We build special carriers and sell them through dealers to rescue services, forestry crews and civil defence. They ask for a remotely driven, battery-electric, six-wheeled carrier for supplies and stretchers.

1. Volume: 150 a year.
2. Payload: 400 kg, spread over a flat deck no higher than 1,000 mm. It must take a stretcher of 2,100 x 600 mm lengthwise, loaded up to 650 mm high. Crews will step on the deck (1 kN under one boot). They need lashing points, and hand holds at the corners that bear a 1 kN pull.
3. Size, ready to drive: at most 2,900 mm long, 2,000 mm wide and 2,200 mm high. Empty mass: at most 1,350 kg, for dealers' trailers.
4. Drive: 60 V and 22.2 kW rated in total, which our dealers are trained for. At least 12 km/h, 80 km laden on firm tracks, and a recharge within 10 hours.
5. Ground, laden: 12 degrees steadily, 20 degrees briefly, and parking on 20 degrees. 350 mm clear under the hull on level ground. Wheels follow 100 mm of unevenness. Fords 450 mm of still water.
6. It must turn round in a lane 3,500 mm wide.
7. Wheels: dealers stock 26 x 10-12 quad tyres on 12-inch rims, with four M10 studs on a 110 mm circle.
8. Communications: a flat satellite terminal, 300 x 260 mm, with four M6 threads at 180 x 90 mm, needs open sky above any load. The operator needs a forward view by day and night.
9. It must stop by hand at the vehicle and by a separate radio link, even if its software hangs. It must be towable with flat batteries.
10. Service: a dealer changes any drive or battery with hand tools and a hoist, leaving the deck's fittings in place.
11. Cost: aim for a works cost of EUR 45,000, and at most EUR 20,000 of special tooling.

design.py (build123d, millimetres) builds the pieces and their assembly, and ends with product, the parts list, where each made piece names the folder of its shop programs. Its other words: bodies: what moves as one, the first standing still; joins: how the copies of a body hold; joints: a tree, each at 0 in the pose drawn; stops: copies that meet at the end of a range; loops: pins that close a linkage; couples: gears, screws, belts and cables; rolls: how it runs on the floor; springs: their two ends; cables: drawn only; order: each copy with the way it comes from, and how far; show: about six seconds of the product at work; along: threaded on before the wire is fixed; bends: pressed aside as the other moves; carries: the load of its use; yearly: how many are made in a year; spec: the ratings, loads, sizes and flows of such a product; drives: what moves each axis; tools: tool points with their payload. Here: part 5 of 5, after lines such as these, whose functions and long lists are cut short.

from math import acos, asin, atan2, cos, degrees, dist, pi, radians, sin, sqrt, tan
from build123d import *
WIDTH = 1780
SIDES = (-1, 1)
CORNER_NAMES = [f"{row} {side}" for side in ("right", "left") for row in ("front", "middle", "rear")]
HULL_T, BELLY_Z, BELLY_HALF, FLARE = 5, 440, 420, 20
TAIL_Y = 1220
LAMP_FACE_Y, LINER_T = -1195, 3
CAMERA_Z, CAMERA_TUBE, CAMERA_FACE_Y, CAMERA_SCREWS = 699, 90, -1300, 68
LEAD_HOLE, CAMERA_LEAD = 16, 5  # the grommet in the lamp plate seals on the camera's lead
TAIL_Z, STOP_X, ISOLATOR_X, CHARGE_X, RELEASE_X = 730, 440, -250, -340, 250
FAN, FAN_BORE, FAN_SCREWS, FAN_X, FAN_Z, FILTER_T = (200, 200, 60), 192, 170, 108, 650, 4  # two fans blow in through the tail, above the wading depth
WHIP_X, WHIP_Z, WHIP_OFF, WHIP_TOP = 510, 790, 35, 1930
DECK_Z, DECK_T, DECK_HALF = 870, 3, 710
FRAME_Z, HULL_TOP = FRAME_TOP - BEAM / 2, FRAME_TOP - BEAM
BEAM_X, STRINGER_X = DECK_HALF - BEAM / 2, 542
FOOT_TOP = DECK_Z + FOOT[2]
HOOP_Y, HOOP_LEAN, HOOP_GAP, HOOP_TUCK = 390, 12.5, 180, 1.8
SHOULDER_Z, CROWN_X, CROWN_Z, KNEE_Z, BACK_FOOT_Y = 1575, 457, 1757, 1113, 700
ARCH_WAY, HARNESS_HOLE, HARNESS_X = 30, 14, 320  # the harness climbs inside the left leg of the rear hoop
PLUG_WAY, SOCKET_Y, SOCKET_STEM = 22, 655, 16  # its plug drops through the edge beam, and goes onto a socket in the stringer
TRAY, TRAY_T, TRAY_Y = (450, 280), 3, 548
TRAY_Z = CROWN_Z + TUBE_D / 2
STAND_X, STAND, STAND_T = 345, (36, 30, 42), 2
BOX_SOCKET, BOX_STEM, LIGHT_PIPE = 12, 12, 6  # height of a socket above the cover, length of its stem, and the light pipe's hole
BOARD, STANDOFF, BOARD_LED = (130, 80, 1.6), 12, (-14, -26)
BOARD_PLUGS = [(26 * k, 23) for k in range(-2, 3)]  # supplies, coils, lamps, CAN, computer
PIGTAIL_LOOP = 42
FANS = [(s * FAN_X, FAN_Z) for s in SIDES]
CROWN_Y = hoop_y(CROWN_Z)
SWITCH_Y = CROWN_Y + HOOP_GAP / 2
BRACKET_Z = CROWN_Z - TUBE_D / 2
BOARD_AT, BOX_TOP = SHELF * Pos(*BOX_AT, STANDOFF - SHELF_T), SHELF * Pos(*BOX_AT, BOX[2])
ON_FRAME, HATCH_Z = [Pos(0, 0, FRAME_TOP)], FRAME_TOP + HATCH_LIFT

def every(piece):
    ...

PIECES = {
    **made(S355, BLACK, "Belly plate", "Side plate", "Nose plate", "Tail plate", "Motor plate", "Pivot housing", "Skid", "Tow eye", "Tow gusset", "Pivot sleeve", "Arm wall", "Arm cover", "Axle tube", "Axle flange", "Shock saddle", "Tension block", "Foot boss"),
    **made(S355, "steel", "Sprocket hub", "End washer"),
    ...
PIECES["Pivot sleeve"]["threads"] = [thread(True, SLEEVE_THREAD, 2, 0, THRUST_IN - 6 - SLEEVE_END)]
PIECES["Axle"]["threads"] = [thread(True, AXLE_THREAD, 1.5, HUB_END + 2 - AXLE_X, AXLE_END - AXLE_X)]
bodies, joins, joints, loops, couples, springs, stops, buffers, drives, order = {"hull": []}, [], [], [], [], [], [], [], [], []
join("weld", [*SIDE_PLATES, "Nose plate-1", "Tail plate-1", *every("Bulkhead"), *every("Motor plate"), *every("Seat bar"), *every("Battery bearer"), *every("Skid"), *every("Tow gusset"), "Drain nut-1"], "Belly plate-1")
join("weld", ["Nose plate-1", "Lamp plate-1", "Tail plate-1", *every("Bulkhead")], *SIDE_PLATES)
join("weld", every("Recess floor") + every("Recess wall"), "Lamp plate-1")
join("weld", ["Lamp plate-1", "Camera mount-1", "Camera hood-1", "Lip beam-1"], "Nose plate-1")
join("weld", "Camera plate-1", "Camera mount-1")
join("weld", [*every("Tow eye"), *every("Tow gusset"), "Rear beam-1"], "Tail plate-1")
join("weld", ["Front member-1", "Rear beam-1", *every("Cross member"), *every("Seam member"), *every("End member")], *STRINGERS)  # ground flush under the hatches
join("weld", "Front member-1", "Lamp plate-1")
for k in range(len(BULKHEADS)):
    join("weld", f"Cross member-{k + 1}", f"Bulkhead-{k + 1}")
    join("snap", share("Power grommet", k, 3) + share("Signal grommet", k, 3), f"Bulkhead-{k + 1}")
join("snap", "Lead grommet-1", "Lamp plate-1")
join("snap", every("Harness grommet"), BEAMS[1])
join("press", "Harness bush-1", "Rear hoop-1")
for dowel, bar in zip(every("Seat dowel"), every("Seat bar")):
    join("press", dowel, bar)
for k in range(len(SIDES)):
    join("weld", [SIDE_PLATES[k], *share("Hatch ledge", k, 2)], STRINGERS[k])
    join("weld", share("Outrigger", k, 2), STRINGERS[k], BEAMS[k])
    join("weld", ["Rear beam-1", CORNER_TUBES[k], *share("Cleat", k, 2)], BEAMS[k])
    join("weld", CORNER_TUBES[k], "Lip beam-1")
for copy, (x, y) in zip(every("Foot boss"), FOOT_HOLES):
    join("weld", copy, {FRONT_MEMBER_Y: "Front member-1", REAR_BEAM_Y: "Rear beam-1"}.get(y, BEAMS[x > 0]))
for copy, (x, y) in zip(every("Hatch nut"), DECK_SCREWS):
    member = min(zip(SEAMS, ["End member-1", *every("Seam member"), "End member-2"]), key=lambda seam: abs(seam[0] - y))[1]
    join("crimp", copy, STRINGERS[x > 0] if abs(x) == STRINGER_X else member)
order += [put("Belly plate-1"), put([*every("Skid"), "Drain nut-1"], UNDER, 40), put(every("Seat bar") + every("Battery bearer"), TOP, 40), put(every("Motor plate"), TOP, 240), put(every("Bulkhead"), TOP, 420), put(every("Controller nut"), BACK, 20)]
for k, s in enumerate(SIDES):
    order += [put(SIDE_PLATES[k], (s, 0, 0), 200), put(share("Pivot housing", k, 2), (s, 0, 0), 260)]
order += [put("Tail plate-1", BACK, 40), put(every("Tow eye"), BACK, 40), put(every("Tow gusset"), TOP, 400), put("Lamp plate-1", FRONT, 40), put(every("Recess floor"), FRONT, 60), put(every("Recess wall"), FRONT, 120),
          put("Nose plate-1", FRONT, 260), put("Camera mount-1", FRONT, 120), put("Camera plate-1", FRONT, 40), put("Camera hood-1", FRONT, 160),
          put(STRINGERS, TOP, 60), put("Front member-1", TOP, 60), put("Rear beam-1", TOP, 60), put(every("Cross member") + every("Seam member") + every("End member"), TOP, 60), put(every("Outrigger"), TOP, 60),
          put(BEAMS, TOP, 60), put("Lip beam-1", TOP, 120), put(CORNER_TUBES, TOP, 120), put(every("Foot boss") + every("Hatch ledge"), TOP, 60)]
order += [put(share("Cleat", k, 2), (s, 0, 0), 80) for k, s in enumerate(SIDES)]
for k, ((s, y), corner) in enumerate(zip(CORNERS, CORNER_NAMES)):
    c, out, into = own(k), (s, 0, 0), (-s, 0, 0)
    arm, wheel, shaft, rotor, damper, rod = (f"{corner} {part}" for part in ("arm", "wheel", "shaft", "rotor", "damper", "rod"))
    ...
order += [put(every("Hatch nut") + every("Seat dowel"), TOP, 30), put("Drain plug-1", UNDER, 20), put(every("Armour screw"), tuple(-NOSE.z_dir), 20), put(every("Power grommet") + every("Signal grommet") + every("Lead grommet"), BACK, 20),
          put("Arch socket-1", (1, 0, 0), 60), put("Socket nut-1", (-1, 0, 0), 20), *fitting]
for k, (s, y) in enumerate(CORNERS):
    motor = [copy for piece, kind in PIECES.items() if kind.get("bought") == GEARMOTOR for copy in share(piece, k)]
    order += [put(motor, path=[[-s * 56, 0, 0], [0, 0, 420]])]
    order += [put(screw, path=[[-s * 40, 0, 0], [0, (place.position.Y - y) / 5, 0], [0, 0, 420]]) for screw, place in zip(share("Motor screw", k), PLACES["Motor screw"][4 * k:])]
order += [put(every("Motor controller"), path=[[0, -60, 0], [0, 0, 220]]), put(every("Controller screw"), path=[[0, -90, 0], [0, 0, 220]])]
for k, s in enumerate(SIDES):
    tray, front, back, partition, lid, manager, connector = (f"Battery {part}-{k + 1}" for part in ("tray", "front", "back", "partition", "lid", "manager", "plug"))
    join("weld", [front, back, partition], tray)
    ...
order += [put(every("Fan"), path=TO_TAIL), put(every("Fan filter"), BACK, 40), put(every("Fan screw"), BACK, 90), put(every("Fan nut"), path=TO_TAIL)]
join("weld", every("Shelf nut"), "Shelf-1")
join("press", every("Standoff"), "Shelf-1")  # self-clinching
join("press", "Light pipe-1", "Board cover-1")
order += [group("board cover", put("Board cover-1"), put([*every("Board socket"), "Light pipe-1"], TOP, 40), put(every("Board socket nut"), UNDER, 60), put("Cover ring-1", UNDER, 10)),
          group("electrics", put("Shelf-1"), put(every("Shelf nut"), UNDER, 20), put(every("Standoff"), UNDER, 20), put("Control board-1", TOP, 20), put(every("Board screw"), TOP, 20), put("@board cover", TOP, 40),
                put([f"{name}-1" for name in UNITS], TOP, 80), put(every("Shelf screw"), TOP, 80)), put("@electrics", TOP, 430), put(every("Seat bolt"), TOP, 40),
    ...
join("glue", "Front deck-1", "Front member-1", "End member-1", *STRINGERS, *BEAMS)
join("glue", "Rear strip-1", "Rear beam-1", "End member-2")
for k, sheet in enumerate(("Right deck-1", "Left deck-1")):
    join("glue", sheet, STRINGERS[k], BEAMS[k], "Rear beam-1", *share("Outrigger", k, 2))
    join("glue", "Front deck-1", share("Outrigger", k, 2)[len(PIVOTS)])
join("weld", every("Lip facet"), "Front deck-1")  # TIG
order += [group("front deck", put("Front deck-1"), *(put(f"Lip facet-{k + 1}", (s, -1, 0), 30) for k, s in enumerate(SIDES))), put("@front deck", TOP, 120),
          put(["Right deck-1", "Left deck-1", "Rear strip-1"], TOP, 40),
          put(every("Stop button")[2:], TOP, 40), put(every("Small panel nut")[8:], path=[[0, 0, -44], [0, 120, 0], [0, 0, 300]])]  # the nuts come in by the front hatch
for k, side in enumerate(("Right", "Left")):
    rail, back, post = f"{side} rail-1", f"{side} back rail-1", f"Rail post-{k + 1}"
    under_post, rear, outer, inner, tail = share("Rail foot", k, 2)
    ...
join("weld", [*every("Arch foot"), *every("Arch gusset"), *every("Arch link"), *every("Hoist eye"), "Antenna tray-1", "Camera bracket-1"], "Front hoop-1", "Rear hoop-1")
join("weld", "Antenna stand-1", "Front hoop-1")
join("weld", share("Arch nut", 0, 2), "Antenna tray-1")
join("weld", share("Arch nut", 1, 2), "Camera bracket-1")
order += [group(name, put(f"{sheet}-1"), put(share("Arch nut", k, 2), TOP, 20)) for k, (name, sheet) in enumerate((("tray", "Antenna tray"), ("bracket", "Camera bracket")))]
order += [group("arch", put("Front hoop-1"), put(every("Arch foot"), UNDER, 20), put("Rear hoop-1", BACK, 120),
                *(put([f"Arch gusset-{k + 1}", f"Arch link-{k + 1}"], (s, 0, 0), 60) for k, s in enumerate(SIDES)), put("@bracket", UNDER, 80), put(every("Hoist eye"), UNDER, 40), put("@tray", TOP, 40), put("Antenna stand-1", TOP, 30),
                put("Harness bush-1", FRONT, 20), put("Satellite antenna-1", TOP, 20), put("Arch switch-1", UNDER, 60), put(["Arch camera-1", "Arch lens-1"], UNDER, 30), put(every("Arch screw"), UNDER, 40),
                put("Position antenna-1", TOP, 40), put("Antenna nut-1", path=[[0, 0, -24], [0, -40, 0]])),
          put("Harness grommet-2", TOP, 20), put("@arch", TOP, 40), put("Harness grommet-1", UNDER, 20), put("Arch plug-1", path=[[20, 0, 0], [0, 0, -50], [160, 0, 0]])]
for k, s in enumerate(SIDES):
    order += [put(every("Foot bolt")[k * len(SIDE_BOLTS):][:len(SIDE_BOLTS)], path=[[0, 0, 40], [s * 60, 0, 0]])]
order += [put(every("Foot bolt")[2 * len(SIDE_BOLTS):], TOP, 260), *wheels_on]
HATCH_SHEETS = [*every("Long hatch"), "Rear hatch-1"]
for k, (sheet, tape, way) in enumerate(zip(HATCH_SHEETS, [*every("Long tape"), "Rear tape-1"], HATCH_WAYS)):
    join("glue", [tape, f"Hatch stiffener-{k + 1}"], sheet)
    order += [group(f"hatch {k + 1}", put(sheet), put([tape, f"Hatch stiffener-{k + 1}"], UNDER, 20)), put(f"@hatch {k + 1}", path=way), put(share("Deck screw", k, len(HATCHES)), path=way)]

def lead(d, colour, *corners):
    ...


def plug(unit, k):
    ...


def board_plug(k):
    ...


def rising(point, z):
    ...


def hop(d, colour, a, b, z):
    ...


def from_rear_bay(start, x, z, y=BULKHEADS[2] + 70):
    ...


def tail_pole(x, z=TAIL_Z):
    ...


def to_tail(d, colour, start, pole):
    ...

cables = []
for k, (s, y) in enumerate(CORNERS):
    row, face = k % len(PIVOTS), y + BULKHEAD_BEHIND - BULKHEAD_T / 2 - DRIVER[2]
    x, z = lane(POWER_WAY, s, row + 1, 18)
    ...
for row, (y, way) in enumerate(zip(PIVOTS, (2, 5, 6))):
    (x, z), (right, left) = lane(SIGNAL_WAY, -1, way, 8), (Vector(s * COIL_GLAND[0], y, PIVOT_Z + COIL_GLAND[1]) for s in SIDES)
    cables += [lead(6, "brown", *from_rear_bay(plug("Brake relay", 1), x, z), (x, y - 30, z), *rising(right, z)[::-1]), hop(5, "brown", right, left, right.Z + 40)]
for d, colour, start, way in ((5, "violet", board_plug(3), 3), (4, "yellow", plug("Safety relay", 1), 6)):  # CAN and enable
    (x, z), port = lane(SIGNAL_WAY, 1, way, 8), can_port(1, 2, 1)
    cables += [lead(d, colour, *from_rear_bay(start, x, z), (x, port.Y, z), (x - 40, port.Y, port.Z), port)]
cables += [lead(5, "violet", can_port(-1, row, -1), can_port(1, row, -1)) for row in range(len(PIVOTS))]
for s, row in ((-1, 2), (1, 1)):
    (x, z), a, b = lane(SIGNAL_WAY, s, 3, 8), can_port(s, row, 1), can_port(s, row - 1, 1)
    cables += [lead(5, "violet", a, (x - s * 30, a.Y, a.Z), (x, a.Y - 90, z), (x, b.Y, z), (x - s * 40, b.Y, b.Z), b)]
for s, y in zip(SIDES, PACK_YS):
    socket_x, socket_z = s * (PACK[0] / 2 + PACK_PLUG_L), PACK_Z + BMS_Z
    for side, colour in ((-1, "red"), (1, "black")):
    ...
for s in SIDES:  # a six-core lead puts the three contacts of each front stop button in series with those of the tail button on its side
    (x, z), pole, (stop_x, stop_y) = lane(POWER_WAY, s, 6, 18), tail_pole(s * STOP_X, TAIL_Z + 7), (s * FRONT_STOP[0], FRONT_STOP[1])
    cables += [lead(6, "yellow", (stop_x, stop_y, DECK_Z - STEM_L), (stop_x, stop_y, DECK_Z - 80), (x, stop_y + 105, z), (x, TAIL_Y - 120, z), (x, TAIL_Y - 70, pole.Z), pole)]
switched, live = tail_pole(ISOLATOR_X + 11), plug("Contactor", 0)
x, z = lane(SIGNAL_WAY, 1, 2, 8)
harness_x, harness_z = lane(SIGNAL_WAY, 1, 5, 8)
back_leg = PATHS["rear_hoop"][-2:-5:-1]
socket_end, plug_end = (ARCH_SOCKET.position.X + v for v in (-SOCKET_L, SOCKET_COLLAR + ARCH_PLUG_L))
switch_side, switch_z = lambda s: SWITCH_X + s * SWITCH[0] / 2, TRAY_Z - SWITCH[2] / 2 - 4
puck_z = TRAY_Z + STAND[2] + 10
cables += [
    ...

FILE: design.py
    hop(18, "red", plug("Contactor", 1), plug("Fuse block", 7), 680),
    hop(10, "red", live, plug("Fuse block", 10), 645), hop(6, "red", plug("Fuse block", 11), plug("Converter", 0), 630), hop(6, "black", plug("Fuse block", 8), plug("Converter", 0), 610),
    hop(8, "red", plug("Fuse block", 12), plug("Charge relay", 0), 700), to_tail(8, "red", plug("Charge relay", 1), tail_pole(CHARGE_X + 9)),
    to_tail(8, "black", plug("Fuse block", 6), tail_pole(CHARGE_X - 9)), to_tail(4, "white", plug("Charge relay", 2), tail_pole(CHARGE_X, TAIL_Z - 10)),
    hop(10, "black", plug("Converter", 1), plug("Fuse box", 0), 660), hop(7, "black", plug("Fuse box", 1), plug("Computer", 0), 650), hop(6, "black", plug("Fuse box", 2), board_plug(0), 620),
    hop(7, "black", plug("Fuse box", 3), plug("Brake relay", 0), 635), hop(4, "black", plug("Fuse box", 5), plug("Safety relay", 0), 610),
    hop(5, "black", plug("Fuse box", 4), board_plug(0), 595), hop(4, "black", plug("Fuse box", 7), plug("Stop receiver", 1), 625),
    *(lead(6, "black", *rising(plug("Fuse box", 6), z), (x, TAIL_Y - 110, z), (x, TAIL_Y - HULL_T - FAN[2], z)) for x, z in FANS),
    *(to_tail(6, "yellow", plug("Safety relay", k), tail_pole(s * STOP_X)) for k, s in zip((6, 7), SIDES)), to_tail(6, "yellow", plug("Safety relay", 5), tail_pole(CHARGE_X, TAIL_Z + 10)),
    hop(6, "yellow", plug("Safety relay", 3), plug("Stop receiver", 3), 640), hop(5, "yellow", plug("Safety relay", 2), plug("Contactor", 3), 690), hop(5, "yellow", plug("Safety relay", 4), plug("Brake relay", 4), 675),
    hop(4, "black", board_plug(1), plug("Contactor", 2), 640), hop(4, "black", board_plug(1), plug("Brake relay", 3), 600),
    to_tail(7, "brown", plug("Release relay", 2), tail_pole(RELEASE_X)), hop(7, "brown", plug("Release relay", 3), plug("Brake relay", 2), 655),
    *(to_tail(4, "brown", plug("Release relay", k), tail_pole(s * STOP_X, TAIL_Z - 7)) for k, s in enumerate(SIDES)),
    hop(5, "grey", board_plug(4), plug("Computer", 1), 610), hop(5, "black", plug("Computer", 4), plug("Stop receiver", 0), 600), to_tail(5, "black", plug("Stop receiver", 2), tail_pole(WHIP_X, WHIP_Z)),
    lead(CAMERA_LEAD, "blue", *from_rear_bay(plug("Computer", 2), x, z), (x, LAMP_FACE_Y + 160, z), (0, LAMP_FACE_Y + 100, CAMERA_Z), (0, CAMERA_FACE_Y + 20, CAMERA_Z)),
    lead(6, "black", *from_rear_bay(plug("Computer", 3), harness_x, harness_z), (harness_x, SOCKET_Y, harness_z), (socket_end - 50, SOCKET_Y, FRAME_Z), (socket_end, SOCKET_Y, FRAME_Z)),
    lead(6, "black", (plug_end, SOCKET_Y, FRAME_Z), (plug_end + 30, SOCKET_Y, FRAME_Z), (plug_end + 30, SOCKET_Y, HULL_TOP - 28), (BEAM_X, BACK_FOOT_Y, HULL_TOP - 28),
         (BEAM_X, BACK_FOOT_Y, FOOT_TOP + 6), *back_leg, (HARNESS_X, CROWN_Y + HOOP_GAP, CROWN_Z), (HARNESS_X, SWITCH_Y, CROWN_Z), (switch_side(1), SWITCH_Y, CROWN_Z)),
    lead(4, "black", (switch_side(-1), SWITCH_Y, switch_z), (0, SWITCH_Y, switch_z), (0, SWITCH_Y, TRAY_Z + TRAY_T)),
    lead(4, "black", (switch_side(-1), SWITCH_Y - 26, switch_z), (70, SWITCH_Y - 26, switch_z), (70, SWITCH_Y - 26, BRACKET_Z - 28), (47, SWITCH_Y - 26, BRACKET_Z - 28)),
    lead(2.5, "black", (STAND_X + 22, CROWN_Y, puck_z), (STAND_X + 44, CROWN_Y + 6, puck_z - 8), (STAND_X + 58, CROWN_Y + 28, TRAY_Z + 8), (STAND_X + 52, SWITCH_Y - 26, switch_z), (switch_side(1), SWITCH_Y - 26, switch_z)),
]
for x, y in BOARD_PLUGS:  # each socket's flat pigtail lies in a loop, so that it is plugged in with the cover lifted
    stem, header = (BOX_TOP * Pos(x, y, -BOX_STEM)).position, (BOARD_AT * Pos(x, y, BOARD[2])).position
    high, low = stem - (0, 0, 8), stem - (0, 0, 10)
    cables += [lead(2, "grey", stem, high, high + (-9, -PIGTAIL_LOOP, 0), low + (9, -PIGTAIL_LOOP, 0), low, header)]

arms = lambda lifts: {f"{corner} arm": lift for corner, lift in zip(CORNER_NAMES, lifts)}
product = {
    "name": "Six-wheeled electric carrier",
    "yearly": 150,
    "pieces": PIECES,
    "bodies": bodies,
    "joins": joins,
    "joints": joints,
    "loops": loops,
    "stops": stops,
    "bends": buffers,
    "couples": couples,
    "springs": springs,
    "drives": drives,
    "rolls": {"along": [0, -1, 0], "wheels": [[f"{corner} wheel", tyre] for corner, tyre in zip(CORNER_NAMES, every("Tyre"))]},
    "tools": [{"on": HATCH_SHEETS[1], "at": [0, 0, HATCH_Z + DECK_T], "payload_kg": 400}],
    "carries": [{"on": HATCH_SHEETS, "newtons": 4000}],
    "cables": cables,
    "order": order,
    "show": [{"light": True, "seconds": 0.5}, {"move": {"roll": 1200}, "seconds": 2},
             {"move": {"roll": 1600, **arms((26, 0, 0, 26, 0, 0))}, "seconds": 0.8, "steady": True}, {"move": {"roll": 2000, **arms((0, 26, 0, 0, 26, 0))}, "seconds": 0.8, "steady": True},
             {"move": {"roll": 2400, **arms((0, 0, 26, 0, 0, 26))}, "seconds": 0.8, "steady": True}, {"move": {"roll": 2800, **arms((0,) * 6)}, "seconds": 1}],
    "spec": {"size": [WIDTH, 2580, None], "grams": 1130000, "volts": 60, "watts": 22200, "mates": [["Hub-1", "PCD 110"]]},
}
